We keep getting asked by small quarries for a fixed arm that stands beside the crusher and deals with oversize rock: break it, or rake it through. Today somebody stops the crusher and climbs in with a bar. I want a pedestal rock breaker boom with the operator's seat on it, so he turns with the arm and always faces the tool. The feed opening lies 2.9 to 3.5 m from the middle of the mounting and about 1 m below it, and the hammer has to stand upright anywhere in that band. He'll swing both ways all day, so it must keep turning without a stop. I want 12 kN of pull at the tool's tip when raking in, and at least 800 J a blow. Some customers will later hang a 900 kg hammer on it, so the arm must carry that.

The foundation is fixed: 32 M20 studs on an 815 mm circle. Apart from the arm, everything that turns must stay inside a clear circle 3 m across. The site crane lifts 3 tonnes, and the whole machine has to go up in one lift. The customer's power pack stands apart and gives 85 L/min at 180 bar, plus 24 V. Expect rain, stone dust and constant shaking. Nothing may move until the operator is seated and has switched the controls on, and he needs a stop button within reach.

We'll build about 40 a year. It has to sell near 70,000 euros, so keep parts and labour under 45,000 without the pack. We're a fabrication and machine shop. At this volume there's no money for patterns or dies, and I have two welders I'd trust on the arm. I want to make the hammer here too, because spares are where we earn.

# The design

**Covering the feed opening**

The band decides the arm. One boom with a hammer on its end would reach a given depth at one radius only, so I need a boom, a stick and a tilting hammer. I take 2,315 mm for the boom and 1,325 mm for the stick. The elbow never gets straighter than a 21° bend, which puts the hammer's pin at most 3.58 m from the boom's foot. The foot stands 130 mm ahead of the slew axis and the tool 235 mm ahead of its pin, so the upright hammer reaches about 3.9 m. Fully curled, it comes in to about 2.6 m with the tip 1 m below the base.

The heaviest case is a 900 kg hammer with everything stretched out level. With its bracket I estimate 1,030 kg at 4.45 m, or 45 kN·m, and about 14 kN·m more for the arm itself. A lift cylinder of 125 mm bore gives 221 kN at 180 bar. At its shortest lever, 396 mm, that is 88 kN·m against 59. A 100 mm bore would give 56 there, about what the load takes with the boom that low, and leave nothing for friction.

The stick cylinder could lie under the boom or on top. On top it pushes when raking in, with its full 110 mm bore: 171 kN at a shortest lever of 269 mm is 46 kN·m, or 15 kN at a tip 3.03 m from the elbow. Underneath, the same cylinder would rake with its rod side and give 9 kN, which misses the 12. Holding the heavy hammer out level takes 24 kN·m, and there the cylinder pulls with 40.

For the tilt I consider an excavator's linkage. Keeping the hammer upright from 2.6 to 3.9 m takes about 65°, and a 100 mm cylinder pinned straight to the bracket gives 91°. The linkage would add plates, pins and bushes for travel that nobody uses, so the cost aim settles it. At its shortest lever the cylinder holds 35 kN·m, or 20 kN at the tip.

**Box sections, and plates where the pins are**

Castings would suit the pin ends, but there is no money for patterns. Boom and stick are S355 hollow sections, 220 and 200 mm square with 12.5 mm walls, and plates are welded on where the pins bring in force. The boom's section weighs 79 kg/m, which helps with the 3 tonnes. At the lift pin the heavy hammer bends the arm with about 31 kN·m. Even with no help from the stick cylinder above it, the boom's box sees only 48 N/mm² from that, against a yield of 355. Blows and raking come on top, and the stress range they put on the lug welds has to be worked out before release.

Plates are laser- or flame-cut. Welding pulls them, so pin bores are machined in line afterwards. The three main hinges share one bush: phosphor bronze, 70 mm bore and 70 mm long, two to a hinge. Shims of 2 to 8 mm at each side take up the fork's width as welded. Pins are 42CrMo4, hardened and ground. Each has a welded flag held by two screws, so it can't turn in its cheeks.

With two good welders I keep most joints to plain fillets. Two places are welded right through because a fillet has no room. The stick's bosses stand only 5 mm proud of their plates, and no torch fits between the bracket's cheeks and ears.

**Turning without a stop**

A post swung by cylinders would be cheaper, but it stops somewhere. I use a bought four-point ball ring with inner teeth. A rotary union on the axis carries pressure, return and leak oil, and a slip ring above it carries 24 V. With the lift cylinder at its 210 bar relief, the arm can put about 140 kN·m on the ring. The inner ring's 32 M16 bolts on the 815 mm circle take the most: 4 × 140/(32 × 0.815), about 21 kN on the worst placed, against some 110 kN of preload in class 10.9.

The slew motor is 45 cc: 129 N·m at 180 bar, times 20 in the reducer and 92/17 at the ring, at 85 per cent, makes 11.9 kN·m. Its valve section passes 10 L/min, which is 12° a second.

The seat deck is 950 mm square and stands 10 mm from the post, just enough to keep its rail off the weld. Its far corner sweeps a circle 2.66 m across. The main valve stands on the deck behind a steel screen. Two pilot joysticks steer, and a hooded pedal fires the hammer. A seat switch and an enable button feed a self-holding relay, and without that relay there is no pilot oil. The stop button drops the relay and the pack's contactor. The operator steers by eye, so there are no position sensors to pay for or shake loose.

**The hammer**

Cast bodies are out again, so the power cell is three blocks of forged 42CrMo4 bar, 180 mm square, milled and bored. Four M24 studs clamp them. Each stud is waisted to 18 mm, and at 160 kN it carries 629 N/mm² and stretches nearly 2 mm, so the blows hardly change its load.

Oil lifts the piston against nitrogen. A shuttle valve then puts pressure on the larger upper shoulder. The net shoulder area is 609 mm². At 130 bar that gives 7.9 kN, and 16 bar of gas on the 75 mm stem adds 7.1 kN. Over a 68 mm stroke that makes about 1,000 J before losses, and I expect 900.

The cell sits in a welded box between rubber buffers and acetal pads, which keep the shock off the plates. The valve block is a separate piece, so a worn shuttle bore doesn't scrap the cylinder. Two 16 mm dowels carry the block's shock and its screws only clamp.

**Hoses, assembly and service**

Hammer and tilt lines run as steel pipes along the boom, with hoses at the joints. The hammer's return goes straight to the union and bypasses the main valve. Shut-off valves on the stick let the hammer come off without draining the lines.

In the shop the pedestal is bolted down first, then ring, turntable, union and slew drive. Deck, boom, stick and bracket follow. The power cell is lowered into its housing by an eye bolt, and the valve block goes in through the open back. Only then is the hammer bolted on, with ten M20 screws. To change a tool, one plate comes off and a slide hammer draws two retainers. A hatch in the drum reaches the hoses below the union.

Lifting threads on the hammer alone would leave nothing to sling the whole machine by. With the boom raised 19.5° and the hammer upright, I estimate that it balances 1.31 m ahead of the slew axis. So each post cheek has a 32 mm hole 265 mm ahead of the axis, and a 40 mm plate with the same hole is welded to each side of the boom, 1.71 m ahead. All four take 8.5-tonne D-shackles. At 3 tonnes the boom's pair carries 29.4 × (1.31 − 0.265)/(1.71 − 0.265), about 21 kN. Even if one plate took all of that, 55 mm out from the box, its welds would see only some 20 N/mm².

**Against the brief**

- Band of 2.9 to 3.5 m, 1 m down, hammer upright: met, 2.6 to 3.9 m.
- Turning without a stop: met, and the seat turns with the arm.
- Raking pull of 12 kN: met, 15 kN at the worst lever.
- 800 J a blow: to be tested; I expect 900.
- Hammer made here: cutting, welding and machining suit the shop. Who hardens, grinds and hones is not settled yet.
- 900 kg hammer: met for static load at lift, stick and tilt, where 1,030 kg at 0.87 m makes 9 kN·m and the cylinder pulls with at least 22. Fatigue is to be tested with strain gauges.
- Studs: met, 32 holes of 22 mm on 815 mm.
- Clear circle of 3 m: met, 2.66 m.
- One lift of 3 tonnes: not yet shown. A link-by-link tally gives about 2,700 kg with the lifting eyes. The seat's guard and the slings must share the 300 kg or so that the crane has left, so the first one gets weighed with both of them on. A 900 kg hammer would bring it to about 3,050 kg, over the crane's limit, so that one is hung separately. The eyes on boom and post are still to be proof-loaded, before the first lift.
- 85 L/min at 180 bar: met for each movement alone. All sections together would ask for 215 L/min, so the arm slows while the hammer runs.
- Seat, enabling and stop: met by the circuit, with the stop 85 mm from the right joystick, to be proved on the first machine. One welded relay contact would keep the pilot oil on with the seat empty, so a second, monitored relay has to go in series with it, and the performance level to ISO 13849-1 is still to be calculated.
- Rain, dust and shaking: to be tested. The main hinges, the ring and the cylinders are sealed, and the flange, valve, keeper and flag screws have wedge-locking washers.
- 45,000 euros: not costed. Cut plate, stock sections, one bush size, the direct tilt cylinder and the lack of sensors serve it. Bought parts need quotes and the shop's work needs hours, which must also show that two welders can keep up with 40 a year.

There are weak spots. Sideways the slew drive gives only 3 kN at 3.9 m, and less with the hammer stretched out, so raking is done by the stick. The over-centre valves are the arm's only brakes, so it must be set down or propped before anyone goes under it. The curled tool clears the pedestal by an estimated 125 mm, to be checked on the first build. The seat is open, with no canopy or screen against flying stone, and a fixed one on site couldn't follow it round. The need to guard him is missed. The deck must carry a roof and a see-through front screen, inside the 3 m circle and proved by an impact test, before anyone works there. Their frame, its hold on the deck under a stone's blow and the view past it to the tool are still to be worked out, and the model doesn't have them.

design.py (build123d, millimetres) builds the pieces and their assembly, and ends with product, the parts list, where each made piece names the folder of its shop programs. Its other words: bodies: what moves as one, the first standing still; joins: how the copies of a body hold; joints: a tree, each at 0 in the pose drawn; stops: copies that meet at the end of a range; loops: pins that close a linkage; couples: gears, screws, belts and cables; cables: drawn only; order: each copy with the way it comes from, and how far; show: about six seconds of the product at work; stands: false if it is held, hung or bolted down; mounted: what a wall, door or bench holds; digs: goes into the ground; carries: the load of its use; yearly: how many are made in a year; spec: the ratings, loads, sizes and flows of such a product; drives: what moves each axis; tools: tool points with their payload; unit: two parts of one bought reducer or screw. Part 1 of 5:

FILE: design.py
"""Pedestal rock breaker boom: a slewing turntable with a seat deck, a boom, a stick and a boxed hydraulic hammer."""

import math
from collections import namedtuple

from build123d import *


# ---------------------------------------------------------------- axes
# Points on the arm are (outward, up) in their link, from the pin on which the link turns.
FOOT = (130, 855)  # boom foot, from the slew axis and the underside of the base
BOOM_L, STICK_L = 2315, 1325
BOOM_RISE, STICK_DROP, HAMMER_LEAN = 19.5, 69, 2
LIFT_BASE, LIFT_TOP = (430, 420), (1710, -232)  # lift cylinder's pins: on the turntable, on the boom
STICK_BASE, TAIL = (1085, 205), (-395, 226)  # stick cylinder's pins: on the boom, on the stick
TILT_BASE, EAR = (18, 207), (420, 208)  # tilt cylinder's pins: on the stick, on the bracket
ELBOW, NOSE = (BOOM_L, 0), (STICK_L, 0)
SLEW_RANGE, JOYSTICK_RANGE = (-180, 180), (-20, 20)  # the other axes end with their cylinders' strokes
WORK_BAR, RELIEF_BAR, RETURN_BAR, GAS_BAR = 180, 210, 15, 16  # oil pressures, and the hammer's nitrogen charge
ARM_FLOW, HAMMER_FLOW, SLEW_FLOW = 40, 85, 10  # litres a minute that the main valve's sections pass at full lever

# ---------------------------------------------------------------- standard parts
HEX = {8: (13, 5.3), 10: (16, 6.4), 12: (18, 7.5), 16: (24, 10), 20: (30, 12.5)}  # ISO 4017: across flats, head
PITCH = {6: 1, 8: 1.25, 10: 1.5, 12: 1.75, 16: 2, 20: 2.5, 24: 3}  # ISO 261, coarse
CORE = {6: 5, 8: 6.8, 10: 8.5, 12: 10.2, 16: 14, 20: 17.5, 24: 21}  # tap drills
CLEAR = {6: 6.6, 8: 9, 10: 11, 12: 13.5, 16: 17.5, 20: 22, 24: 25}  # ISO 273
LOCK = {8: (8.7, 13.5, 2), 10: (10.7, 16.6, 2), 12: (13, 19.5, 2), 20: (21.4, 30.7, 3.4)}  # wedge-locking washers, DIN 25201-4: bore, rim, pair
Thread = namedtuple("Thread", "d pitch core")
G_THREE_QUARTER = Thread(26.4, 1.814, 24.5)  # ISO 228 G3/4
M10_FINE, M16_FINE = Thread(10, 1, 9), Thread(16, 1.5, 14.5)
M22_FINE, M27_FINE = Thread(22, 1.5, 20.5), Thread(27, 2, 25)
LEAD_IN, ROOT_R = 1, 0.5  # chamfer of bores and shaft ends, radius at the shoulders of hardened pieces
RUN, PRESS = 0.08, 0.1  # play of a running fit, interference of a pressed bush
BOSS_PLAY, DIAPHRAGM_PLAY = 1.5, 3  # a cut plate hangs on its boss, and a diaphragm lies on one wall of its rolled tube
VENT = 12  # hole that lets a welded box breathe

# ---------------------------------------------------------------- pedestal and slewing ring
BASE_D, BASE_BORE, BASE_T = 900, 620, 25
DRUM_D, DRUM_T, DRUM_H, DRUM_GAP = 720, 12, 125, 1
PORT_D, PORT_ANGLE = 70, -90  # sight hole, in which a leak shows
HATCH_L, HATCH_H, HATCH_ANGLE = 260, 84, 45  # the way in to the hoses, the union's stem and the teeth
HATCH_COVER, HATCH_BOLTS = (320, 92, 3), (290, 60)  # lengths round the drum
INLETS = [(12, M27_FINE), (78, M27_FINE), (102, M22_FINE), (90, M16_FINE)]  # angle and thread: pressure, return, 24 V, leak oil
SEAM_ANGLE = 135  # the drum's welded seam
TOP_D, TOP_BORE, TOP_STOCK, TOP_T = 860, 680, 30, 25
BASE_CIRCLE, BASE_BOLTS = 815, 32  # holes for the foundation's M20 studs; the inner ring has as many bolts, on the same circle
RING_D, RACE_D, RING_H, RING_STEP, BALL_D = 1000, 880, 95, 15, 30
RING_CIRCLE, RING_BOLTS = 950, 36
RING_PLAIN, RING_THREAD = 50, 30  # the inner ring's threads lie deep, so that its bolts stretch over nearly five diameters
MODULE, RING_TEETH, PINION_TEETH, BACKLASH = 8, 92, 17, 0.3  # the backlash is that of the pair
GEAR_NIPPLES = (60, 120)  # angles of the nipples on the disc, above the ring's teeth
CARRIER_L, CARRIER_W, CARRIER_T, CARRIER_WINDOW = 660, 100, 12, (76, 40)  # bar under the union; the stem's tang hangs free in its window
TANG, TANG_LEAD = (60, 24), (12, 6)  # the tang, and the length and depth of its lead-in
TORQUE_ARM_L, TORQUE_ARM_W, TORQUE_ARM_T, TORQUE_ARM_EYE = 250, 80, 15, 20  # a loose fork that keeps the stem from turning
FORK_PLAY, FORK_FLOAT, ARM_PIVOT_PLAY = 1, 10, 0.5  # across the tang, along it, and on the shoulder screw
SHOULDER_D, SHOULDER_L, SHOULDER_THREAD = 10, 16, (8, 13)  # ISO 7379
UNION_D, UNION_FLANGE, UNION_CIRCLE, UNION_H = 130, 190, 162, 100
DRUM_TOP = BASE_T + DRUM_H
INLET_Z = BASE_T + DRUM_H / 2
RING_Z = DRUM_TOP + TOP_T
RING_TOP = RING_Z + RING_STEP + RING_H

# ---------------------------------------------------------------- turntable
DISC_T, DISC_SPIGOT, DISC_PILOT = 35, 3, RACE_D - 0.2  # the spigot centres the outer ring
DISC_Z = RING_TOP - DISC_SPIGOT
DISC_TOP = DISC_Z + DISC_T
DRIVE_X = MODULE * (RING_TEETH - PINION_TEETH) / 2
DRIVE_SEAT, DRIVE_CIRCLE, DRIVE_FLANGE, DRIVE_FLANGE_T, DRIVE_BOLTS = 180, 236, 272, 22, 8
REDUCER_RATIO, MOTOR_CC = 20, 45
POST_HALF, POST_T, POST_FRONT = 175, 40, 345  # half the room between the cheeks
POST_REAR = -380  # the cheeks run back as gussets, and take the boom's moment out to the ring
SLING_HOLE, SLING_R = 32, 48  # lifting eyes on post and boom, for shackles of 8.5 tonnes
POST_EYE = (265, 895)  # the cheeks' upper front corner; the shackle's pin passes ahead of the console's far post
WEB_T, FRONT_WEB_X, FRONT_WEB_H, REAR_WEB_X, REAR_WEB_H, SHELF_T = 20, 315, 340, 120, 433, 15
POST_DRAIN = 30  # half round, in the rear web's foot: water that enters the post by its front hole runs out here
LUG_T = 25  # lugs, fork cheeks and bracket cheeks

# ---------------------------------------------------------------- deck and controls
DECK, DECK_X, DECK_T = 950, 150, 6  # side, middle, plate
DECK_GAP = 10  # from the post's cheek to the inner rail, whose round corner stays off the cheek's fillet weld
DECK_Y = -(POST_HALF + POST_T + DECK_GAP + DECK / 2)
RAIL_W, RAIL_H, RAIL_WALL = 40, 60, 3
RAIL_VENT, RAIL_VENT_AT = 16, (8, 363)  # in the outer rail, above its middle and along it
JOISTS = (0, 305)
GROMMET_HOLE, GROMMET_BORE, GROMMET_RIM, GROMMET_LIP = 20, 15, 25, 2  # the leads pass under the deck, through the middle of a joist
LEAD_HOLE, DECK_GLAND_AT, DECK_GLAND_L = 24, (-240, -350), 8  # the holes under the units' glands, and where the stop button's lead comes up
DECK_FOOT, DECK_FOOT_T = (265, 180), 12
DECK_FOOT_HOLES = [(-85, 60), (85, 60), (0, -35)]
DECK_TOP = DISC_TOP + RAIL_H + DECK_T
DECK_FEET = [(side * (RAIL_W + DECK_FOOT[0]) / 2, DECK_Y + DECK / 2 - RAIL_W - DECK_FOOT[1] / 2) for side in (-1, 1)]
DECK_BOLTS = [(x + u, y + v) for x, y in DECK_FEET for u, v in DECK_FOOT_HOLES]
SEAT_X, SEAT_Y = 295, -665
STAND_L, STAND_W, LEG, LEG_H, SEAT_PLATE_T = 310, 460, 40, 180, 8
SEAT_HOLES = (180, 300)
SEAT_Z = DECK_TOP + LEG_H + LEG + SEAT_PLATE_T
BAR_X, BAR_Y, BAR_L, BAR_W, BAR_H, BAR_T, BAR_R, BAR_TOP = -205, -622, 700, 130, 95, 4, 5, 1072
STICK_SPAN, STICK_HOLE, STICK_SCREWS = 385, 70, 76  # the joysticks
STOP_BESIDE, ENABLE_BESIDE, STOP_HOLE = 85, 145, 22.3  # the stop and enable buttons, from the right joystick; panel hole to IEC 60947-5-1
NEAR_POST, NEAR_POST_AT, NEAR_POST_H, POST_CAP_T = 50, (-225, -1075), 700, 5
FAR_POST_D, FAR_POST_Y = 33.7, -325
CABLE_TIES, CABLE_TIE_W, CABLE_TIE_T = (470, 670, 870, 965), 7.6, 1.5  # they hold the stop button's lead to that post
BAR_ARM_L = BAR_Y - BAR_L / 2 - BAR_T - NEAR_POST_AT[1] - NEAR_POST / 2
VALVE_AT, VALVE_SIZE, VALVE_HOLES = (130, -245, 720), (290, 100, 150), (250, 100)
VALVE_PLATE_W, VALVE_PLATE_H, VALVE_PLATE_T, SECTION = 320, 475, 10, 45
GUARD_AT, GUARD_L, GUARD_H, GUARD_T, GUARD_R, GUARD_CORNER = (0, -375), 420, 670, 5, 5, 30  # screen between the main valve and the seat
GUARD_LEG, GUARD_GAP, GUARD_FOOT, GUARD_HOLES, GUARD_HOLE_OUT = 65, 180, 45, (28, 50), 32  # the pilot lines pass between its legs
STAY_D, STAY_WALL, STAY_XS, STAY_Z = 16, 3, (15, 265), 830  # the screen is bolted to the valve's plate through two stays, over the valve
HOOK_Y, HOOK_Z, HOOK_ROD, HOOK_BORE, HOOK_SEAM, HOOK_TIP = -730, 855, 8, 44, 50, 80  # it holds the left joystick's hoses ahead of the knees
BUNCH_D, BUNCH_Z = 49, 722  # the tie round both joysticks' hoses
BUNCH_OFF, TIE_SLOT, TIE_SLOT_IN = 27, (6, 12), 10  # it passes a slot by the screen's edge, which keeps the bunch out of the footwell
PEDAL_HOOD = (104, 136, 115, 4)  # length, width, height and wall
PILOT_AT, BOX_AT, PEDAL_AT = (260, -590), (260, -770), (-150, -540)
SMALL_HOLES = 130  # distance of the two screws of the pilot unit, the junction box and the pedal

# ---------------------------------------------------------------- boom, stick and bracket
BOOM_BOX, STICK_BOX, BOX_WALL, BOX_R, CAP_T = 220, 200, 12.5, 20, 8
BOOM_FROM, BOOM_TO, STICK_FROM, STICK_TO = 115, 2140, 115, 1210  # a torch passes between each cap and its boss
STICK_OFFSET = 25  # the stick's box lies this far in front of its pins
DIAPHRAGM_IN = 110
SIDE_T, FORK_PAD_T = 20, 25  # plates that lie on the sides of a box
FORK_HALF = BOOM_BOX / 2 + FORK_PAD_T  # half the room in the boom's fork and in the bracket
BOSS_D, BUSH_D, BUSH_L, BUSH_COLLAR, COLLAR_T, SIDE_PLAY = 130, 85, 70, 110, 4, 1
BOSS_BEVEL = 8  # on both faces of the stick's plates, so that its short bosses are welded right through; the welds fill them
SHIM_T, SHIM_D = 5, 128  # a pack at each side of a hinge, made up from 2 to 8 to suit the fork as welded
DUST_RING_H = 6  # free; its lip is pressed against the shims
HINGE_PIN, LIFT_PIN, SMALL_PIN = 70, 80, 70
LIFT_HALF, SMALL_HALF, EAR_HALF = 62, 42, 75  # half the room between lift lugs, beside a small eye, between the ears
SPACER_D, TAIL_PLAY = 100, 1.5  # the tail's spacers leave room for the tolerance of the stick's tube
TAIL_HOLLOW = (-230, -48, -100)  # in the cheeks' rear edge: it keeps clear of the boom's end and its weld when the stick cylinder is closed
TAIL_WEB_AT, TAIL_WEB_ANGLE, TAIL_WEB, TAIL_NOTCH = (-188, 274), 88, (365, 12), (100, 60)  # the notches clear the cylinders' eyes
FLAG_T, FLAG_R, FLAG_REACH, FLAG_SPAN, PIN_PROUD = 10, 45, 72, 58, 2
FLAG_SEAT, FLAG_SEAT_DEPTH, WELD_BEVEL = 25, 6, 7
FLAG_WAY = dict(foot=-80, lift_base=-20, lift_top=35, stick_base=195, elbow=180, tail=-35, tilt_base=188, ear=228, nose=-10)
LUG_PAD_AT, LUG_PAD = 960, (430, BOOM_BOX - 2 * BOX_R, 20)  # takes the stick cylinder's force out to the boom's webs
LIFT_PAD_AT, LIFT_PAD = 1860, (550, BOOM_BOX - 10, 20)  # under the lift lugs; it is welded to the tube's corners, over the webs
BOOM_EYE_AT, BOOM_EYE_OUT, BOOM_EYE_ROOT = 1680, 55, 160  # lifting eyes on the boom's sides; the slings pass outside the pipes
CLAMP_POSTS, CLAMP_POST_W, CLAMP_POST_T, CLAMP_POST_HALF = (850, 1775), 40, 10, 72  # the first pair stands on the pad of the stick cylinder's lugs
PIPE_D, PIPE_WALL, PIPE_FROM, PIPE_TO, PIPE_PITCH = 20, 2.5, 650, 1900, 36
# The upper pipes start later and bend outward before the lower ones end: a spanner takes each nut, and the tilt hoses start outside the stick's tail
TILT_PIPE_FROM, TILT_PIPE_BEND_AT, TILT_PIPE_R, TILT_PIPE_BEND, TILT_PIPE_LEG, TILT_PIPE_SPLAY = 790, 1815, 60, 30, 100, 70
CLAMP_H, CLAMP_RISE, CLAMP_PLATE_T = 18, 62, 4
HOSE_D, LINE_D, PILOT_D, FEED_D, LEAD_D = 24, 20, 12, 9, 7  # hoses of hammer (DN16), cylinders, and pilot and leak oil; supply cable and leads
HOSE_CLAMP_AT, HOSE_CLAMP, HOSE_CLAMP_HOLES = (320, 15), (30, 50, 36), 33  # DIN 3015-1, group 3
COCK_AT, COCK_HOLES, COCK_PAD = (835, -5), 40, (70, 64, 12)
BRACKET_Y, BRACKET_T, TOOL_X = -132, 25, 235  # top of the bracket's base and the tool's axis, from the nose pin
FLANGE_L, FLANGE_W, FLANGE_X = 480, 430, -25  # the hammer flange; its middle from the tool's axis
FLANGE_BOLTS = [(FLANGE_X + x, y) for x in (-204, -68, 68, 204) for y in (-185, 185)] + [(FLANGE_X + 204, y) for y in (-45, 45)]

# ---------------------------------------------------------------- hammer: x forward of the tool's axis, z up from the flange
HOUSING_IN, HOUSING_L = 205, 1280
HOUSING_T, HOUSING_SIDE_T, LEDGE_T, FLOOR_T = 20, 16, 12, 25  # front, rear and back plates, sides, ledge, floor
HOUSING_R = 12  # of the front's two edges
REAR_TOP, BACK_PLATE_H, LEDGE_L = -765, 125, 68  # the valve block goes in and out between back plate and ledge
DOUBLER_T, RIB_T, RIBS = 8, 15, [(-5, 465), (-140, 555)]  # ribs: place and length
NAME_PLATE, NAME_PLATE_AT = (215, 90, 5), (-30, -545)
PLUG_HOLES = [(-70, -185), (-103, -228)]  # threads for lifting eyes, kept clean by plugs
CELL, BACK_L, CYLINDER_L, FRONT_L = 180, 230, 420, 515  # the three blocks
BUFFER_T, BUFFER_FITTED, TOP_BUFFERS, LOW_BUFFERS = 20, 18, 3, 2  # the flange bolts squeeze each buffer by a tenth
BACK_Z = -TOP_BUFFERS * BUFFER_FITTED - BACK_L
CYLINDER_Z = BACK_Z - CYLINDER_L
FRONT_Z = CYLINDER_Z - FRONT_L
TIE_SPAN, TIE_IN, TIE_L, TIE_WAIST, TIE_THREADS, TIE_NUT_H = 128, 36, 730, 18, (55, 42), 36
EYE_D, EYE_THREAD = 16, 29  # thread in the back head for the eye bolt that lifts the power cell
TOOL_D, TOOL_OUT, TOOL_STUB, TOOL_POINT, TOOL_TIP, TOOL_FLAT = 80, 276, 67, 66, 46, 26  # TOOL_OUT: below the front head, when pushed in
TOOL_PLAY, TOOL_SHOULDER, TOOL_TOP, TOOL_R = 0.3, 360, 425, 8  # heights above the front head's foot; the shoulder is a blended cone
RETAINER_D, RETAINER_PLAY, RETAINER_Y, RETAINER_Z, RETAINER_L = 30, 0.3, 43, 230, 160
FLATS, SCOOP_R, SCOOP_FROM, TOOL_DROP = 55.5, 16, 220, 40  # the tool's flats run out in scoops, in which the retainers bed
PULLER_D, PULLER_THREAD, DRIFT_D = 12, 20, 16  # a slide hammer draws each retainer by this thread; a drift reaches it through the head
SLEEVE_D, LOW_BUSH_L, THRUST_L, THRUST_RING, THRUST_BORE, SPIGOT = 110, 140, 225, 25, 73, 8
LAND_D, WAIST_D, WAIST_R, STEM_D, PISTON_R, GROOVE_D = 88, 82.5, 1.5, 75, 3, 100  # the piston and its bore
LANDS, PISTON_TOP, BLOW = [(105, 172), (212, 245)], 460, 68  # heights above the cylinder's foot, at the blow
LAND_FROM, LAND_TO, HOLDER_SPIGOT = 70, 330, 18
THRUST_PLAY, HOLDER_PLAY = 0.5, 0.1  # end play of thrust bush and seal holder, so that the tie rods clamp the three blocks face to face
CUSHION_L, CUSHION_GAP = 20, 0.35  # the lower land's taper, past which the cushion's oil bleeds back to the pressure groove
PORTS = [(100, 0, 20), (173, 0, 10), (210, -13, 14), (316, 0, 20)]  # height, side, size: pressure, pilot, return, upper room
DRAINS = [(50, -13, 10), (400, -13, 10)]  # leak oil, from before the nose's seals and from the seal holder
DRAIN_D, DRAIN_DEPTH, BLEED_D = 6, 5, 4  # the drain grooves' width and depth, and the holes in seal holder and valve cover
SEAL_H, SEAL_GROOVE, SEAL_DEPTH, NARROW_GROOVE, WIPER_DEPTH = 10, 11, 7.5, 6, 4
WIPER_Z, NOSE_SEAL_Z, BUFFER_SEAL_Z, HOLDER_DRAIN_Z, TOP_SEALS = 12, 22, 37, 28, (37, 70)
HOLDER_RINGS, HOLDER_WAIST, CORD, CORD_GROOVE, CORD_DEPTH = (14, 82, 97), (106, 22, 76), 3, 4, 2.4
GAS_D, GAS_L, GAS_VALVE_AT = 100, 180, (-28, 85)  # the valve stands beside the accumulator
TOOL_GREASE_Z, WINDOW_W, WINDOW_FROM, WINDOW_TO = 165, 150, 150, 285  # the tool's nipple, and the window to it and the retainers
BLOCK_T, BLOCK_W, BLOCK_FROM, BLOCK_TO, SPOOL_X, GALLERY_Y = 85, 140, 25, 420, -139, 52  # the valve block
BLOCK_SIDE = 75  # its face beside the gallery, from the tool's axis
BLOCK_SCREWS, BLOCK_SPOT, BLOCK_SPOT_DEPTH = [(y, z) for y in (-40, 30) for z in (143, 340)], 22, 5
DOWELS, DOWEL_D, DOWEL_L, DOWEL_LEAD = [(30, 65), (30, 265)], 16, 40, 3  # ISO 8734; they take the blows' shock off the block's screws
DOWEL_IN, DOWEL_OVER = 24, 0.015  # they are m6, and pressed home in the block's H7 holes
DOWEL_ROOM, DOWEL_PLAY = 1, 0.05  # they slip into the cylinder's E8 holes, whose floors keep them in
LEAK_GALLERY, RETURN_Z, PILOT_JET = (-103, -22), 289, 5  # the jet in the pilot port sets the shuttle's speed
SPOOL_D, SPOOL_WAIST, SPOOL_STEM, SPOOL_TAIL, SPOOL_R = 25, 12, 14, 16, 2
SPOOL_FLOOR, SPOOL_LANDS, SPOOL_TOP, SPOOL_LIFT = 169, [(253, 283), (340, 356)], 385, 18
WELL_D, WELL_TOP, SPOOL_FOOT, SPOOL_FOOT_H = 24.7, 245, 23.9, 12  # the drilled well under the honed bore, and the foot that runs free in it
SPOOL_GUIDE, FLUTE_D, FLUTE_AT = (316, 330), 16, 10  # the fluted guide, which never leaves the bore
BALANCE_ZS, BALANCE_W, BALANCE_DEPTH = (260, 268, 276, 345, 351), 1, 0.6  # grooves that even out the pressure round the lands
GALLERY_D, RETURN_GALLERY_W, UPPER_GALLERY_W = 32, 16, 22  # ring grooves, by which both ports open all round the shuttle
CHAMBER_D, CHAMBER_Z, MOUTH_BREAK, FEED_Z, INLET_PORT_Z = 36, 354, 0.3, 365, 245
RELIEF_D, RELIEF_W, RELIEF_RAMP, RELIEF_WAY = 38, 8, 3, 6  # the drain opens in a ramped relief, which the cover's O-ring passes uncut
COVER_D, COVER_T, COVER_CIRCLE, COVER_SPIGOT, COVER_WAIST, COVER_CORD, COVER_RINGS = 66, 12, 52, 45, 31, 2, (-34, -9)
PAD, PAD_HOLES, PAD_PLAY, PAD_LEAD = (150, 120), 70, 1, 5  # wear pads: milled to suit the housing as welded, with a lead-in all round
FRONT_PADS = [(0, 85), (90, 85), (180, 85), (270, 85), (180, 385)]  # side and height on the front head
BACK_PADS = [(0, 100), (90, 100), (180, 168), (270, 100)]  # on the back head; the rear one lies above the accumulator
KEEPER, KEEPER_HOLES = (130, 90, 6), 60  # plate behind the tool's retainers
SPOOL_PLAY, RETAINER_DEPTH = 0.04, RETAINER_L - 0.4
KEEPER_THREAD, PAD_THREAD, BLOCK_THREAD, COVER_THREAD, GAS_THREAD, HOSE_THREAD, PLUG_THREAD = 16, 13, 22, 18, 16, 21, 17  # depths
HOSE_STUD, HOSE_CORE = 16, 28  # the stud end G3/4 to ISO 1179-2, and the depth of its port's core hole
PAD_T = (HOUSING_IN - CELL) / 2 - PAD_PLAY
SCOOP_Y = FLATS / 2 + SCOOP_R
SCOOP_TO = RETAINER_Z + TOOL_DROP - math.sqrt((SCOOP_R - (RETAINER_D - RETAINER_PLAY) / 2) ** 2 - (SCOOP_Y - RETAINER_Y) ** 2)
PISTON_NOSE, PISTON_DROP = TOOL_TOP - FRONT_L, LANDS[0][0] - LAND_FROM  # idle, the piston sinks into its cushion

# ---------------------------------------------------------------- cylinders
# neck: pin to barrel; length: pin to the gland's face; closed: pin to pin; valve: its place along and round the barrel; pipe: the feed pipe's
# angle; grease: the side of the eyes' nipples; ports: the hose ends, by foot and direction; straps: the places of bands round the barrel.
Ram = namedtuple("Ram", "bore rod tube gland pin eye half neck length closed stroke valve pipe grease ports straps")
LIFT_RAM = Ram(125, 80, 159, 182, LIFT_PIN, 70, LIFT_HALF, 100, 1100, 1330, 650, (265, -75), 180, -1,
               [((290, 55, -95), (0.4, 1, -0.4)), ((400, 62, 45), (1, 0.8, 0.6))], [600])
STICK_RAM = Ram(110, 70, 133, 156, SMALL_PIN, 55, SMALL_HALF, 72, 885, 955, 630, (135, 0), 55, 1, [((90, 82, z), (-1, 0, 0)) for z in (-22, 22)], [])
TILT_RAM = Ram(100, 60, 120, 148, SMALL_PIN, 55, SMALL_HALF, 72, 940, 1060, 640, (190, -90), -110, 1,
               [((160, 32, -76), (-0.7, 1, -0.4)), ((295, 10, 56), (0, 0.2, 1))], [295])
RAM_BASE, RAM_PISTON = 28, 80
STRAP_W, STRAP_EAR = 30, (55, 16)  # the bands, and the reach and thickness of the ears by which the tilt cylinder's is bolted shut

LOW = (Align.CENTER, Align.CENTER, Align.MIN)
HIGH = (Align.CENTER, Align.CENTER, Align.MAX)


# ================================================================ sketches and features that many pieces share
def outline(*corners):
    """A plate's outline, anticlockwise: (x, y) is a corner, (x, y, r) an arc about that point, hollow if r is negative."""
    circles = [(Vector(c[0], c[1]), c[2] if len(c) > 2 else 0) for c in corners]
    sides = []
    for (a, ra), (b, rb) in zip(circles, circles[1:] + circles[:1]):
        way = math.atan2(b.Y - a.Y, b.X - a.X) + math.asin((ra - rb) / (b - a).length)
        out = Vector(math.sin(way), -math.cos(way))
        sides.append((a + out * ra, b + out * rb))
    with BuildSketch() as shape:
        with BuildLine():
            for (start, end), (following, _) in zip(sides, sides[1:] + sides[:1]):
                Line(start, end)
                if (following - end).length > 0.001:
                    TangentArc(end, following, tangent=end - start)
        make_face()
    return shape.sketch


def turned(*steps):
    """The half section of a round piece, from corners (diameter, z); a third number is the corner's radius."""
    with BuildSketch(Plane.XZ) as shape:
        with BuildLine():
            Polyline(*[(d / 2, z) for d, z, *_ in steps], close=True)
        make_face()
        for d, z, r in (step for step in steps if len(step) == 3):
            fillet(shape.vertices().sort_by_distance((d / 2, z))[0], r)
    return shape.sketch


def box_section(w, h, wall, r):
    with BuildSketch() as shape:
        RectangleRounded(w, h, r)
        RectangleRounded(w - 2 * wall, h - 2 * wall, r - wall, mode=Mode.SUBTRACT)
    return shape.sketch


def gear(teeth, tip, root, thicker):
    """An involute wheel at 20 degrees, with a tooth on +x."""
    pitch = MODULE * teeth / 2
    base = pitch * math.cos(math.radians(20))
    involute = lambda r: math.tan(math.acos(base / r)) - math.acos(base / r)
    half = lambda r: (math.pi * MODULE / 2 + thicker) / (2 * pitch) + involute(pitch) - involute(max(r, base))
    spot = lambda r, angle: (r * math.cos(angle), r * math.sin(angle))
    radii = (max(root, base), pitch, tip)
    with BuildSketch() as shape:
        with BuildLine():
            for k in range(teeth):
                at, following = 2 * math.pi * k / teeth, 2 * math.pi * (k + 1) / teeth
                for side in (-1, 1):
                    ThreePointArc(*[spot(r, at + side * half(r)) for r in radii])
                    if root < base:
                        Line(spot(root, at + side * half(base)), spot(base, at + side * half(base)))
                Line(spot(tip, at - half(tip)), spot(tip, at + half(tip)))
                Line(spot(root, at + half(root)), spot(root, following - half(root)))
        make_face()
    return shape.sketch


def on_circle(d, count, first=0):
    return [(d / 2 * math.cos(a), d / 2 * math.sin(a)) for a in (math.radians(first + 360 * k / count) for k in range(count))]


def on_grid(w, h, x=0, y=0):
    return [(x + u * w / 2, y + v * h / 2) for u in (-1, 1) for v in (-1, 1)]


def pair(span, at=(0, 0)):
    return [(at[0], at[1] + side * span / 2) for side in (-1, 1)]


def flag_holes(at, pin):
    """The two screws of that pin's flag."""
    place = Pos(*at) * Rot(0, 0, FLAG_WAY[pin])
    return [tuple((place * Pos(*p)).position)[:2] for p in pair(FLAG_SPAN, (FLAG_REACH, 0))]


def facing(at, out):
    """A place on a face that looks along out."""
    return Plane(origin=at, z_dir=out).location


def holes(points, d):
    if points:
        with Locations(*points):
            Hole(d / 2)


def drilled(places, d, depth):
    with Locations(*places):
        Cylinder(d / 2, depth, align=HIGH, mode=Mode.SUBTRACT)


def tapped(places, d, depth):
    """Blind coarse threads, drilled three pitches deeper."""
    drilled(places, d, depth)
    drilled(places, CORE[d], depth + 3 * PITCH[d])


def pin_bore(at, d, t, bevel=LEAD_IN):
    """A bore through a plate, bevelled on both faces; a pin's is H7."""
    with Locations(at):
        Hole(d / 2)
    with Locations((*at, 0)):
        Cone(d / 2 + bevel, d / 2, bevel, align=LOW, mode=Mode.SUBTRACT)
    with Locations((*at, t)):
        Cone(d / 2, d / 2 + bevel, bevel, align=HIGH, mode=Mode.SUBTRACT)


def boss_centre(at):
    return at[0], at[1] - BOSS_PLAY / 2


def boss_hole(at, bevel=0):
    if bevel:
        pin_bore(boss_centre(at), BOSS_D + BOSS_PLAY, SIDE_T, bevel)
    else:
        holes([boss_centre(at)], BOSS_D + BOSS_PLAY)


def hexagon(af, h, z=0, mode=Mode.ADD):
    extrude(Pos(0, 0, z) * Face(Wire.make_polygon(on_circle(af / math.cos(math.pi / 6), 6))), h, dir=(0, 0, 1), mode=mode)


def nipples(places, d, length):
    """Hose ends on a bought unit: the swivel nut and the crimped ferrule."""
    for place in places:
        extrude(place * Face(Wire.make_polygon(on_circle(1.55 * d, 6))), 0.4 * length)
        with Locations(place):
            Cylinder(0.6 * d, length, align=LOW)


def hex_bolt(d, length):
    af, head = HEX[d]
    with BuildPart() as bolt:
        hexagon(af, head)
        revolve(turned((0, 0), (1.16 * af, 0), (1.16 * af, 0.8 * head), (af - 0.5, head), (0, head)), mode=Mode.INTERSECT)
        Cylinder(d / 2, length, align=HIGH)
    return bolt.part


def flange_bolt(d, length):
    """DIN 6921."""
    af, head, rim, edge = {16: (21, 14.4, 35, 2.4)}[d]
    with BuildPart() as bolt:
        hexagon(af, head)
        revolve(turned((0, 0), (rim, 0), (rim, edge), (af - 1, edge + 3), (0, edge + 3)))
        Cylinder(d / 2, length, align=HIGH)
    return bolt.part


def cap_screw(d, length):
    head, key = {6: (10, 5), 8: (13, 6), 12: (18, 10)}[d]
    with BuildPart() as screw:
        Cylinder(head / 2, d, align=LOW)
        hexagon(key, d / 2, d / 2, Mode.SUBTRACT)
        Cylinder(d / 2, length, align=HIGH)
    return screw.part


def flat_ring(bore, rim, t):
    with BuildPart() as ring:
        Cylinder(rim / 2, t, align=LOW)
        Hole(bore / 2)
    return ring.part


def lock_nut(d, af, h, top):
    """ISO 7040: the hexagon and the collar round its nylon ring."""
    with BuildPart() as nut:
        hexagon(af, h)
        revolve(turned((0, h), (0.94 * af, h), (0.94 * af, top - 0.07 * af), (0.8 * af, top), (0, top)))
        Hole(d / 2)
    return nut.part


def o_ring(bore, cord):
    with BuildPart() as ring:
        Torus((bore + cord) / 2, cord / 2)
    return ring.part


def rod_seal(rod):
    """A U-cup; its lips are drawn free, into the rod and the groove."""
    heel, mid = rod + 2 * SEAL_DEPTH, rod + SEAL_DEPTH
    with BuildPart() as seal:
        revolve(turned((rod + 1, 0), (heel - 1, 0), (heel + 1, 0.8 * SEAL_H), (heel - 2, SEAL_H), (mid + 3, SEAL_H), (mid, 0.55 * SEAL_H),
                       (mid - 3, SEAL_H), (rod + 2, SEAL_H), (rod - 1, 0.8 * SEAL_H)))
    return seal.part


def make_nose_wiper():
    """Its lip looks down, toward the tool, and is drawn free."""
    heel, h = TOOL_D + 2 * WIPER_DEPTH, NARROW_GROOVE - 0.2
    with BuildPart() as wiper:
        revolve(turned((TOOL_D - 0.8, 0), (TOOL_D + 2, 0), (TOOL_D + 4, 1.5), (heel - 1, 0), (heel + 0.6, 0.5), (heel, h), (TOOL_D + 1, h)))
    return wiper.part


def make_buffer_seal():
    """A stepped slipper ring with its energiser, drawn free as one; it lets trapped oil back to the drain"""
    heel, h = TOOL_D + 2 * SEAL_DEPTH, NARROW_GROOVE - 0.2
    with BuildPart() as seal:
        revolve(turned((TOOL_D + 1, 0), (heel - 3, 0), (heel + 1.2, h / 2), (heel - 3, h), (TOOL_D + 2, h), (TOOL_D + 2, h - 1.5), (TOOL_D - 0.8, h - 1.5)))
    return seal.part


def box_tube(w, h, wall, r, length):
    with BuildPart() as tube:
        extrude(box_section(w, h, wall, r), length)
    return tube.part


# ================================================================ pedestal
def make_base_flange():
    with BuildPart() as flange:
        Cylinder(BASE_D / 2, BASE_T, align=LOW)
        Hole(BASE_BORE / 2)
        holes(on_circle(BASE_CIRCLE, BASE_BOLTS), CLEAR[20])
    return flange.part


def drum_face(angle, z=DRUM_H / 2):
    return Rot(0, 0, angle) * facing((DRUM_D / 2, 0, z), (1, 0, 0))


def curved_plate(bore, t, h, angle, arc):
    """A rolled plate that runs through arc degrees, about that angle."""
    with BuildPart() as plate:
        revolve(Rot(0, 0, angle - arc / 2) * turned((bore, -h / 2), (bore + 2 * t, -h / 2), (bore + 2 * t, h / 2), (bore, h / 2)), revolution_arc=arc)
    return plate.part


def rolled_hole(angle, d):
    """It is cut flat, and opens outward in the rolls."""
    with BuildPart() as hole:
        for r in (DRUM_MIDDLE - DRUM_T, DRUM_MIDDLE + DRUM_T):
            with BuildSketch(Plane(Rot(0, 0, angle) * Pos(r, 0, DRUM_H / 2) * Plane.YZ.location)):
                Ellipse(d / 2 * r / DRUM_MIDDLE, d / 2)
        loft()
    return hole.part


DRUM_MIDDLE, HATCH_MIDDLE = (DRUM_D - DRUM_T) / 2, (DRUM_D + HATCH_COVER[2]) / 2
HATCH_SEATS = [drum_face(HATCH_ANGLE + math.degrees(u / HATCH_MIDDLE), DRUM_H / 2 + v) for u, v in on_grid(*HATCH_BOLTS)]


def make_drum():
    straight = math.degrees((HATCH_L - HATCH_H) / DRUM_MIDDLE)
    with BuildPart() as drum:
        add(Pos(0, 0, DRUM_H / 2) * curved_plate(DRUM_D - 2 * DRUM_T, DRUM_T, DRUM_H, SEAM_ANGLE + 180, 360 - math.degrees(DRUM_GAP / DRUM_MIDDLE)))
        add(rolled_hole(PORT_ANGLE, PORT_D), mode=Mode.SUBTRACT)
        add(Pos(0, 0, DRUM_H / 2) * curved_plate(DRUM_D - 4 * DRUM_T, 3 * DRUM_T, HATCH_H, HATCH_ANGLE, straight), mode=Mode.SUBTRACT)
        for end in (-1, 1):
            add(rolled_hole(HATCH_ANGLE + end * straight / 2, HATCH_H), mode=Mode.SUBTRACT)
        drilled(HATCH_SEATS, 8, 2 * DRUM_T)
        for angle, thread in INLETS:
            drilled([drum_face(angle)], thread.d, 2 * DRUM_T)
    return drum.part


def make_hatch_cover():
    length, h, t = HATCH_COVER
    with BuildPart() as cover:
        add(Pos(0, 0, DRUM_H / 2) * curved_plate(DRUM_D, t, h, HATCH_ANGLE, math.degrees(length / HATCH_MIDDLE)))
        drilled([seat * Pos(0, 0, 2 * t) for seat in HATCH_SEATS], CLEAR[8], 3 * t)
    return cover.part


INNER_HOLES = on_circle(BASE_CIRCLE, BASE_BOLTS, 180 / BASE_BOLTS)  # half a pitch from the studs: each bolt drops out between two nuts
ARM_PIVOT = (-TORQUE_ARM_L, 0)


def make_top_flange():
    with BuildPart() as flange:
        Cylinder(TOP_D / 2, TOP_T, align=LOW)
        Hole(TOP_BORE / 2)
        holes(INNER_HOLES, CLEAR[16])
    return flange.part


def make_union_carrier():
    with BuildPart() as bar:
        with BuildSketch():
            RectangleRounded(CARRIER_L, CARRIER_W, 10)
            RectangleRounded(*CARRIER_WINDOW, 6, mode=Mode.SUBTRACT)
        extrude(amount=CARRIER_T)
        holes([ARM_PIVOT], SHOULDER_THREAD[0])
    return bar.part


def make_torque_arm():
    """It swings on its screw and slides along the tang, so that it takes the stem's torque and follows its run-out."""
    tip, root, half = TANG[0] / 2, -TANG[0] / 2 - FORK_FLOAT, TORQUE_ARM_W / 2
    with BuildPart() as arm:
        extrude(outline((*ARM_PIVOT, TORQUE_ARM_EYE), (2 * root, -half), (tip - 5, 5 - half, 5), (tip - 5, half - 5, 5), (2 * root, half)),
                TORQUE_ARM_T, dir=(0, 0, 1))
        with BuildSketch():
            with Locations((tip, 0)):
                RectangleRounded(2 * (tip - root), TANG[1] + FORK_PLAY, 4)
        extrude(amount=TORQUE_ARM_T, mode=Mode.SUBTRACT)
        holes([ARM_PIVOT], SHOULDER_D + ARM_PIVOT_PLAY)
    return arm.part


SHOULDER_NECK = 2.8


def make_shoulder_screw():
    d, length = SHOULDER_THREAD
    with BuildPart() as screw:
        revolve(turned((0, -length), (d, -length), (d, -SHOULDER_NECK), (6.25, -SHOULDER_NECK), (6.25, 0), (SHOULDER_D, 0), (SHOULDER_D, SHOULDER_L),
                       (16, SHOULDER_L), (16, SHOULDER_L + 7), (0, SHOULDER_L + 7)))
        hexagon(5, 4.2, SHOULDER_L + 2.8, Mode.SUBTRACT)
    return screw.part


def make_port_plug():
    with BuildPart() as plug:
        revolve(turned((0, 0), (PORT_D - 8, 0), (PORT_D - 8, -16), (PORT_D - 1, -16), (PORT_D + 0.5, -3), (PORT_D + 0.5, 0), (PORT_D + 6, 0),
                       (PORT_D + 4, 3), (0, 3)))
    return plug.part


def make_supply_union():
    with BuildPart() as union:
        hexagon(36, 12)
        Cylinder(15, 32, align=LOW)
        Cylinder(M27_FINE.d / 2, DRUM_T + 4, align=HIGH)
        Cylinder(12, DRUM_T + 24, align=HIGH)
        Hole(8)
    return union.part


def make_leak_union():
    with BuildPart() as union:
        hexagon(22, 8)
        Cylinder(8, 24, align=LOW)
        Cylinder(M16_FINE.d / 2, DRUM_T + 4, align=HIGH)
        Cylinder(7, DRUM_T + 24, align=HIGH)
        Hole(4)
    return union.part


def make_supply_socket():
    with BuildPart() as socket:
        hexagon(30, 5)
        Cylinder(12, 24, align=LOW)
        Cylinder(M22_FINE.d / 2, DRUM_T + 4, align=HIGH)
        with Locations((0, 0, 24), (9, 0, 24)):  # the mouth and its key
            Cylinder(2, 12, align=HIGH, mode=Mode.SUBTRACT)
        drilled([(0, 0, 24)], 17, 12)
    return socket.part


def make_inner_ring():
    pitch = MODULE * RING_TEETH / 2
    with BuildPart() as ring:
        Cylinder(RACE_D / 2 - 2, RING_H, align=LOW)
        with Locations((0, 0, (RING_H + RING_STEP) / 2)):  # the row of balls
            Torus(RACE_D / 2, BALL_D / 2)
        extrude(gear(RING_TEETH, pitch + 1.25 * MODULE, pitch - 0.9 * MODULE, BACKLASH / 2), RING_H, dir=(0, 0, 1), mode=Mode.SUBTRACT)
        seats = [facing((x, y, 0), (0, 0, -1)) for x, y in INNER_HOLES]
        drilled(seats, CLEAR[16], RING_PLAIN)
        drilled(seats, 16, RING_PLAIN + RING_THREAD)
    return ring.part


RING_HOLES = on_circle(RING_CIRCLE, RING_BOLTS, 180 / RING_BOLTS)  # they straddle the base lugs


def make_outer_ring():
    with BuildPart() as ring:
        Cylinder(RING_D / 2, RING_H, align=LOW)
        chamfer(ring.edges().filter_by(GeomType.CIRCLE), 2)
        Hole(RACE_D / 2)
        with Locations((0, 0, (RING_H - RING_STEP) / 2)):
            Torus(RACE_D / 2, BALL_D / 2 + 0.05, mode=Mode.SUBTRACT)
        holes(RING_HOLES, CLEAR[16])
        with Locations(*[Rot(0, 0, a) * facing((RING_D / 2 - 1, 0, RING_H / 2), (1, 0, 0)) for a in (40, 130, 220, 310)]):
            Cylinder(5, 9, align=LOW)  # grease nipples
    return ring.part


UNION_LOW_PORTS = [facing((25, y, INLET_Z + 30 - DISC_TOP), (0, 0, -1)) for y in (-38, 38)]
UNION_TOP_PORTS = [facing((22, y, UNION_H), (0, 0, 1)) for y in (-40, 40)]
UNION_HAMMER_PORT = facing((-22, 40, UNION_H), (0, 0, 1))  # a second port of the return way
UNION_LEAK_PORTS = [facing((x, y, UNION_H), (0, 0, 1)) for x, y in ((-45, -8), (-22, -40))]
UNION_LEAK_OUT = facing((-22, 42, INLET_Z + 40 - DISC_TOP), (0, 0, -1))
UNION_LID, STEM_TOP, STEM_FOOT, CABLE_WAY = UNION_H - 25, 65, -165, 18
CABLE_SLANT = Pos(0, 0, -40) * Rot(0, 20, 0)  # the cable's way leaves the stem beside its tang
SLIP_RING_H, SLIP_SHAFT_END, SLIP_DOG = 70, 40, (23, 5, 12)  # the dog passes the core of the lid's M27x2


def make_union_stem():
    tip = BASE_T - 4 - DISC_TOP
    with BuildPart() as stem:
        revolve(turned((0, STEM_FOOT), (UNION_D - 4, STEM_FOOT), (UNION_D - 4, -111), (80, -111), (80, 50), (96, 50), (96, STEM_TOP), (0, STEM_TOP)))
        with Locations((0, 0, tip)):
            Box(*TANG, STEM_FOOT - tip, align=LOW)
        chamfer(stem.edges().filter_by(Axis.X).group_by(Axis.Z)[0], *TANG_LEAD[::-1], reference=stem.faces().sort_by(Axis.Z)[0])
        nipples([port * Pos(0, 0, -35) for port in UNION_LOW_PORTS], HOSE_D, 35)
        nipples([UNION_LEAK_OUT * Pos(0, 0, -25)], PILOT_D, 25)
        drilled([(0, 0, STEM_TOP)], CABLE_WAY, STEM_TOP + 55)
        drilled([CABLE_SLANT], CABLE_WAY, 145)
        with Locations((0, 0, STEM_TOP)):
            Box(*SLIP_DOG, align=HIGH, mode=Mode.SUBTRACT)
    return stem.part


def make_union_housing():
    with BuildPart() as housing:
        revolve(turned((80.1, -110), (UNION_D - 0.2, -110), (UNION_D - 0.2, 0), (UNION_FLANGE, 0), (UNION_FLANGE, 14), (UNION_D, 14), (UNION_D, UNION_LID),
                       (M27_FINE.d, UNION_LID), (M27_FINE.d, STEM_TOP + 0.1), (96.2, STEM_TOP + 0.1), (96.2, 49.9), (80.1, 49.9)))
        for z, h in ((-75, 24), (-25, 24), (25, 10)):  # the galleries for pressure, return and leak oil
            with Locations((0, 0, z)):
                Cylinder(50, h, mode=Mode.SUBTRACT)
        holes(on_circle(UNION_CIRCLE, 4, 45), CLEAR[12])
        nipples([port * Pos(0, 0, -25) for port in UNION_TOP_PORTS + [UNION_HAMMER_PORT]], HOSE_D, 25)
        nipples([port * Pos(0, 0, -25) for port in UNION_LEAK_PORTS], PILOT_D, 25)
    return housing.part


def make_slip_ring_case():
    """It screws into the union's lid and carries the brushes."""
    with BuildPart() as case:
        revolve(turned((CABLE_WAY + 0.1, -9), (M27_FINE.d, -9), (M27_FINE.d, 0), (44, 0), (44, SLIP_RING_H - 15), (16, SLIP_RING_H - 15), (16, SLIP_RING_H),
                       (0, SLIP_RING_H), (0, 48.1), (30.2, 48.1), (30.2, 7.9), (CABLE_WAY + 0.1, 7.9)))
    return case.part


def make_slip_ring_shaft():
    """It carries the four rings; its dog slips into the slot of the union's stem, which keeps it from turning."""
    shank, end = CABLE_WAY - RUN, SLIP_SHAFT_END - UNION_LID
    with BuildPart() as shaft:
        revolve(turned((0, end), (shank, end), (shank, 8), (30, 8), (30, 48), (0, 48)))
        with Locations((0, 0, STEM_TOP - UNION_LID)):
            Box(*[size - RUN for size in SLIP_DOG], align=HIGH)
    return shaft.part


# ================================================================ turntable
DRIVE_HOLES = [(DRIVE_X + x, y) for x, y in on_circle(DRIVE_CIRCLE, DRIVE_BOLTS, 22.5)]
GEAR_GREASE = [on_circle(MODULE * RING_TEETH, 1, angle)[0] for angle in GEAR_NIPPLES]


def make_disc():
    with BuildPart() as disc:
        revolve(turned((UNION_D, 0), (DISC_PILOT, 0), (DISC_PILOT, DISC_SPIGOT), (RING_D, DISC_SPIGOT), (RING_D, DISC_T), (UNION_D, DISC_T)))
        holes([(DRIVE_X, 0)], DRIVE_SEAT)
        holes(RING_HOLES + DRIVE_HOLES + DECK_BOLTS, 16)
        holes(GEAR_GREASE, M10_FINE.core)
        drilled([(x, y, DISC_T) for x, y in GEAR_GREASE], M10_FINE.d, NIPPLE_THREAD)
        holes(on_circle(UNION_CIRCLE, 4, 45), 12)
    return disc.part


def make_post_cheek(flag=False):
    with BuildPart() as cheek:
        extrude(outline((POST_REAR, DISC_TOP), (POST_FRONT, DISC_TOP), (POST_FRONT - 60, 640, 60), (*POST_EYE, SLING_R), (*FOOT, 82), (-80, 580, -80),
                        (POST_REAR, DISC_TOP + 30)), POST_T, dir=(0, 0, 1))
        pin_bore(FOOT, HINGE_PIN, POST_T)
        holes([POST_EYE], SLING_HOLE)
        holes(flag_holes(FOOT, "foot") * flag, 12)
    return cheek.part


def make_tapped_post_cheek():
    return make_post_cheek(True)


def make_front_web():
    with BuildPart() as web:
        with BuildSketch():
            Rectangle(2 * POST_HALF, FRONT_WEB_H, align=(Align.CENTER, Align.MIN))
            with Locations((0, 255)):
                Circle(60, mode=Mode.SUBTRACT)
        extrude(amount=WEB_T)
    return web.part


def make_rear_web():
    with BuildPart() as web:
        with BuildSketch():
            Rectangle(2 * POST_HALF, REAR_WEB_H, align=(Align.CENTER, Align.MIN))
            with Locations((0, REAR_WEB_H - 45)):
                SlotOverall(220, 46, mode=Mode.SUBTRACT)
            Circle(POST_DRAIN / 2, mode=Mode.SUBTRACT)
        extrude(amount=WEB_T)
    return web.part


def make_shelf():
    with BuildPart() as shelf:
        Box(2 * POST_HALF, FRONT_WEB_X - REAR_WEB_X - 8, SHELF_T, align=(Align.CENTER, Align.MIN, Align.MIN))
    return shelf.part


def make_base_lug(flag=False):
    back = FRONT_WEB_X + WEB_T
    with BuildPart() as lug:
        extrude(outline((back, DISC_TOP), (485, DISC_TOP), (*LIFT_BASE, 88), (back, 530)), LUG_T, dir=(0, 0, 1))
        pin_bore(LIFT_BASE, LIFT_PIN, LUG_T)
        holes(flag_holes(LIFT_BASE, "lift_base") * flag, 12)
    return lug.part


def make_tapped_base_lug():
    return make_base_lug(True)


DRIVE_PORTS = [facing((0, -115, z), (0, -1, 0)) for z in (450, 490)]
DRIVE_DRAIN = facing((-93, 0, 395), (-1, 0, 0))


def make_slew_drive_case():
    """Output bearing housing, planetary reducer, spring brake, piston motor and valve block, from the flange up."""
    with BuildPart() as case:
        revolve(turned((70.1, -38), (DRIVE_SEAT - 3, -38), (DRIVE_SEAT - 0.1, -35), (DRIVE_SEAT - 0.1, 0), (DRIVE_FLANGE, 0),
                       (DRIVE_FLANGE, DRIVE_FLANGE_T), (160, DRIVE_FLANGE_T), (160, 120), (200, 140), (200, 260), (170, 280), (140, 285), (140, 430),
                       (0, 430), (0, 410.1), (100.2, 410.1), (100.2, 319.9), (30.1, 319.9), (30.1, 240), (170, 240), (170, 149.9), (70.1, 149.9)))
        with PolarLocations(86, DRIVE_BOLTS):
            with Locations((0, 0, DRIVE_FLANGE_T)):
                Box(24, 12, 118, align=LOW)  # ribs
        with Locations((0, 0, 430)):
            Box(150, 140, 80, align=LOW)
        with Locations(*[facing((75, 0, z), (1, 0, 0)) for z in (450, 490)]):
            Cylinder(15, 50, align=LOW)  # crossport reliefs
        nipples([port * Pos(0, 0, -45) for port in DRIVE_PORTS], LINE_D, 45)
        nipples([DRIVE_DRAIN * Pos(0, 0, -25)], PILOT_D, 25)
        holes(on_circle(DRIVE_CIRCLE, DRIVE_BOLTS, 22.5), CLEAR[16])
    return case.part


def make_slew_pinion():
    """The reducer's output: planet carrier, shaft and pinion."""
    pitch = MODULE * PINION_TEETH / 2
    with BuildPart() as output:
        extrude(Pos(0, 0, -130) * gear(PINION_TEETH, pitch + MODULE, pitch - 1.25 * MODULE, -BACKLASH / 2), 85, dir=(0, 0, 1))
        revolve(turned((0, -45), (70, -45), (70, 150), (160, 150), (160, 175), (0, 175)))
        with PolarLocations(50, 3):
            with Locations((0, 0, 175)):
                Cylinder(34, 55, align=LOW)  # planets
    return output.part


def make_slew_rotor():
    """The motor's cylinder barrel, with the reducer's sun shaft."""
    with BuildPart() as rotor:
        revolve(turned((0, 176), (30, 176), (30, 320), (100, 320), (100, 410), (0, 410)))
        drilled([facing((x, y, 320), (0, 0, -1)) for x, y in on_circle(70, 9)], 17, 70)
    return rotor.part

# ================================================================ deck and controls
SMALL_UNITS = [PILOT_AT, BOX_AT, PEDAL_AT]
SMALL_SCREWS = [(x + side * SMALL_HOLES / 2, y) for x, y in SMALL_UNITS for side in (-1, 1)]
GUARD_SCREWS = [x for u in GUARD_HOLES for x in (u, GUARD_L - u)]
GUARD_SEATS = [(GUARD_AT[0] + x, GUARD_AT[1] - GUARD_HOLE_OUT) for x in GUARD_SCREWS]
GUARD_BOLTS, STAY_THREADS = ([(x - at[0], STAY_Z - DECK_TOP) for x in STAY_XS] for at in (GUARD_AT, VALVE_AT))
STAY_L = VALVE_AT[1] - GUARD_AT[1]
TIE_SLOT_AT = (TIE_SLOT_IN + TIE_SLOT[0] / 2, BUNCH_Z - DECK_TOP)
BOX_OUTLETS, PEDAL_OUTLET = pair(40, (-25, 0)), (10, -15)  # glands in the floors of the junction box and the pedal
LEAD_HOLES = [(x + u, y + v) for (x, y), outlets in ((BOX_AT, BOX_OUTLETS), (PEDAL_AT, [PEDAL_OUTLET])) for u, v in outlets]
JOIST_L = DECK - 2 * RAIL_W
JOIST_FACES = [facing((side * RAIL_W / 2, 0, JOIST_L / 2), (side, 0, 0)) for side in (-1, 1)]


def make_deck_rail():
    with BuildPart() as rail:
        extrude(box_section(RAIL_W, RAIL_H, RAIL_WALL, 2 * RAIL_WALL), DECK / 2, both=True)
        for end in (-1, 1):  # mitres
            split(bisect_by=Plane(origin=(0, 0, end * (DECK - RAIL_W) / 2), z_dir=(-1, 0, end)), keep=Keep.BOTTOM)
    return rail.part


RAIL_VENT_FACE = facing((RAIL_W / 2, *RAIL_VENT_AT), (1, 0, 0))


def make_vented_deck_rail():
    with BuildPart() as rail:
        add(make_deck_rail())
        drilled([RAIL_VENT_FACE], RAIL_VENT, 2 * RAIL_WALL)
    return rail.part


def make_deck_joist():
    with BuildPart() as joist:
        extrude(box_section(RAIL_W, RAIL_H, RAIL_WALL, 2 * RAIL_WALL), JOIST_L)
        drilled(JOIST_FACES, GROMMET_HOLE, 2 * RAIL_WALL)
    return joist.part


def make_grommet():
    low = -RAIL_WALL - GROMMET_LIP
    with BuildPart() as grommet:
        revolve(turned((GROMMET_BORE, low), (GROMMET_RIM, low, 0.8), (GROMMET_RIM, -RAIL_WALL), (GROMMET_HOLE, -RAIL_WALL), (GROMMET_HOLE, 0),
                       (GROMMET_RIM, 0), (GROMMET_RIM, GROMMET_LIP, 0.8), (GROMMET_BORE, GROMMET_LIP)))
    return grommet.part


DECK_GLAND_H = 25


def make_deck_gland():
    with BuildPart() as gland:
        hexagon(19, 3.5)
        revolve(turned((0, -DECK_GLAND_L), (M16_FINE.d, -DECK_GLAND_L), (M16_FINE.d, 0), (15.2, 0), (15.2, 5.5), (21.2, 5.5), (21.2, 19), (15.2, DECK_GLAND_H),
                       (0, DECK_GLAND_H)))
        Hole(LEAD_D / 2)
    return gland.part


def make_deck_foot():
    with BuildPart() as foot:
        Box(*DECK_FOOT, DECK_FOOT_T, align=LOW)
        chamfer(foot.edges().filter_by(Axis.Z), 10)
        holes(DECK_FOOT_HOLES, CLEAR[16])
    return foot.part


def make_deck_plate():
    with BuildPart() as plate:
        with BuildSketch():
            with Locations((DECK_X, DECK_Y)):
                RectangleRounded(DECK - 10, DECK - 10, 6)
        extrude(amount=DECK_T)
        holes(DECK_BOLTS, 40)  # the socket reaches the bolts through these
        holes(SMALL_SCREWS + GUARD_SEATS, 6)
        holes(LEAD_HOLES, LEAD_HOLE)
        holes([DECK_GLAND_AT], M16_FINE.d)
    return plate.part


def stand_tube(length):
    return box_tube(LEG, LEG, RAIL_WALL, 2 * RAIL_WALL, length)


def make_stand_leg():
    return stand_tube(LEG_H)


def make_stand_rail():
    return stand_tube(STAND_L)


def make_stand_bar():
    return stand_tube(STAND_W - 2 * LEG)


def make_seat_plate():
    with BuildPart() as plate:
        with BuildSketch():
            RectangleRounded(STAND_L - 14, STAND_W - 20, 10)
            RectangleRounded(130, 220, 20, mode=Mode.SUBTRACT)
        extrude(amount=SEAT_PLATE_T)
        holes(on_grid(*SEAT_HOLES), CLEAR[8])
    return plate.part


SEAT_GLAND = facing((-20, -70, 15), (0, 0, -1))


def make_seat_base():
    """Slide rails, pan, backrest hinges, and the gland of the switch that the sitter's weight closes."""
    with BuildPart() as base:
        with Locations(*pair(SEAT_HOLES[1])):
            Box(340, 36, 30, align=LOW)
        with Locations((-10, 0, 30)):
            Box(350, 410, 72, align=LOW)
        fillet(base.edges().filter_by(Axis.Z).group_by(SortBy.LENGTH)[-1], 30)
        drilled([(-10, 0, 102)], 300, 66)
        nipples([SEAT_GLAND * Pos(0, 0, -15)], 13, 15)
        with Locations(*[(140, y, 60) for y in (-200, 200)]):
            with Locations(Rot(90, 0, 0)):
                Cylinder(36, 30)
        drilled([facing((x, y, 0), (0, 0, -1)) for x, y in on_grid(*SEAT_HOLES)], 8, 20)
    return base.part


def padded(w, d, h, r, edge):
    """A cushion: w by d with corners r, h thick, its rims rounded."""
    with BuildPart() as pad:
        with BuildSketch():
            RectangleRounded(w, d, r)
        extrude(amount=h)
        fillet(pad.edges().filter_by(Plane.XY), edge)
    return pad.part


def make_seat():
    """Cushion, backrest with side bolsters, and headrest."""
    upright = lambda x, z: Pos(x, 0, z) * Plane.YZ.location
    with BuildPart() as seat:
        add(Pos(-45, 0, 102) * padded(450, 460, 125, 70, 42))
        add(upright(160, 420) * padded(462, 610, 125, 75, 44))
        for y in (-182, 182):
            add(Pos(0, y, 0) * upright(125, 440) * padded(84, 420, 90, 40, 32))
            add(Pos(-55, y, 165) * padded(350, 84, 84, 40, 32))
        with Locations(*[(225, y, 700) for y in (-55, 55)]):
            Cylinder(6, 60, align=LOW)
        add(upright(178, 808) * padded(275, 170, 105, 55, 38))
    return seat.part


JOYSTICKS = [(0, SEAT_Y - BAR_Y + side * STICK_SPAN / 2) for side in (1, -1)]
JOYSTICK_SCREWS = [p for x, y in JOYSTICKS for p in on_grid(STICK_SCREWS, STICK_SCREWS, x, y)]
STOP_AT, ENABLE_AT = ((0, JOYSTICKS[0][1] - beside) for beside in (STOP_BESIDE, ENABLE_BESIDE))


def make_console_bar():
    """A channel, open below; z = 0 is the underside of its top."""
    half, low = BAR_W / 2, BAR_T - BAR_H
    with BuildPart() as bar:
        section = outline((half, low), (half - BAR_T - BAR_R, -BAR_R, BAR_R + BAR_T), (BAR_T + BAR_R - half, -BAR_R, BAR_R + BAR_T), (-half, low),
                          (BAR_T - half, low), (BAR_T + BAR_R - half, -BAR_R, -BAR_R), (half - BAR_T - BAR_R, -BAR_R, -BAR_R), (half - BAR_T, low))
        extrude(Plane.XZ * section, BAR_L / 2, both=True)
        holes(JOYSTICKS, STICK_HOLE)
        holes(JOYSTICK_SCREWS, CLEAR[6])
        holes([STOP_AT, ENABLE_AT], STOP_HOLE)
    return bar.part


def make_console_end():
    with BuildPart() as end:
        with BuildSketch():
            RectangleRounded(BAR_W - 2, BAR_H - 2, BAR_R + BAR_T)
        extrude(amount=BAR_T)
        holes([(NEAR_POST_AT[0] - BAR_X, -20)], VENT)
    return end.part


def make_console_arm():
    return stand_tube(BAR_ARM_L)


def make_near_post():
    return box_tube(NEAR_POST, NEAR_POST, RAIL_WALL, 2 * RAIL_WALL, NEAR_POST_H)


def make_post_cap():
    with BuildPart() as cap:
        with BuildSketch():
            RectangleRounded(NEAR_POST - 2, NEAR_POST - 2, 5)
        extrude(amount=POST_CAP_T)
    return cap.part


FAR_POST_H = BAR_TOP - BAR_T - DECK_TOP


def make_far_post():
    with BuildPart() as post:
        Cylinder(FAR_POST_D / 2, FAR_POST_H, align=LOW)
        Hole(FAR_POST_D / 2 - RAIL_WALL)
    return post.part


LEAD_OFF = (FAR_POST_D + LEAD_D) / 2 + 0.5  # the lead's middle, from the post's


def drawn_tie(large, *corners):
    """A cable tie round two things; the second lies toward -x, and is given by its corners (x, y, radius)."""
    loop = lambda more: outline((0, 0, large / 2 + more), *[(x, y, r + more) for x, y, r in corners])
    with BuildPart() as tie:
        extrude(loop(CABLE_TIE_T), CABLE_TIE_W, dir=(0, 0, 1))
        with Locations((large / 2 + 4, 0, 0)):
            Box(7, 10, CABLE_TIE_W, align=LOW)  # its head
        extrude(loop(0), CABLE_TIE_W, dir=(0, 0, 1), mode=Mode.SUBTRACT)
    return tie.part


def make_cable_tie():
    return drawn_tie(FAR_POST_D, (-LEAD_OFF, 0, LEAD_D / 2))
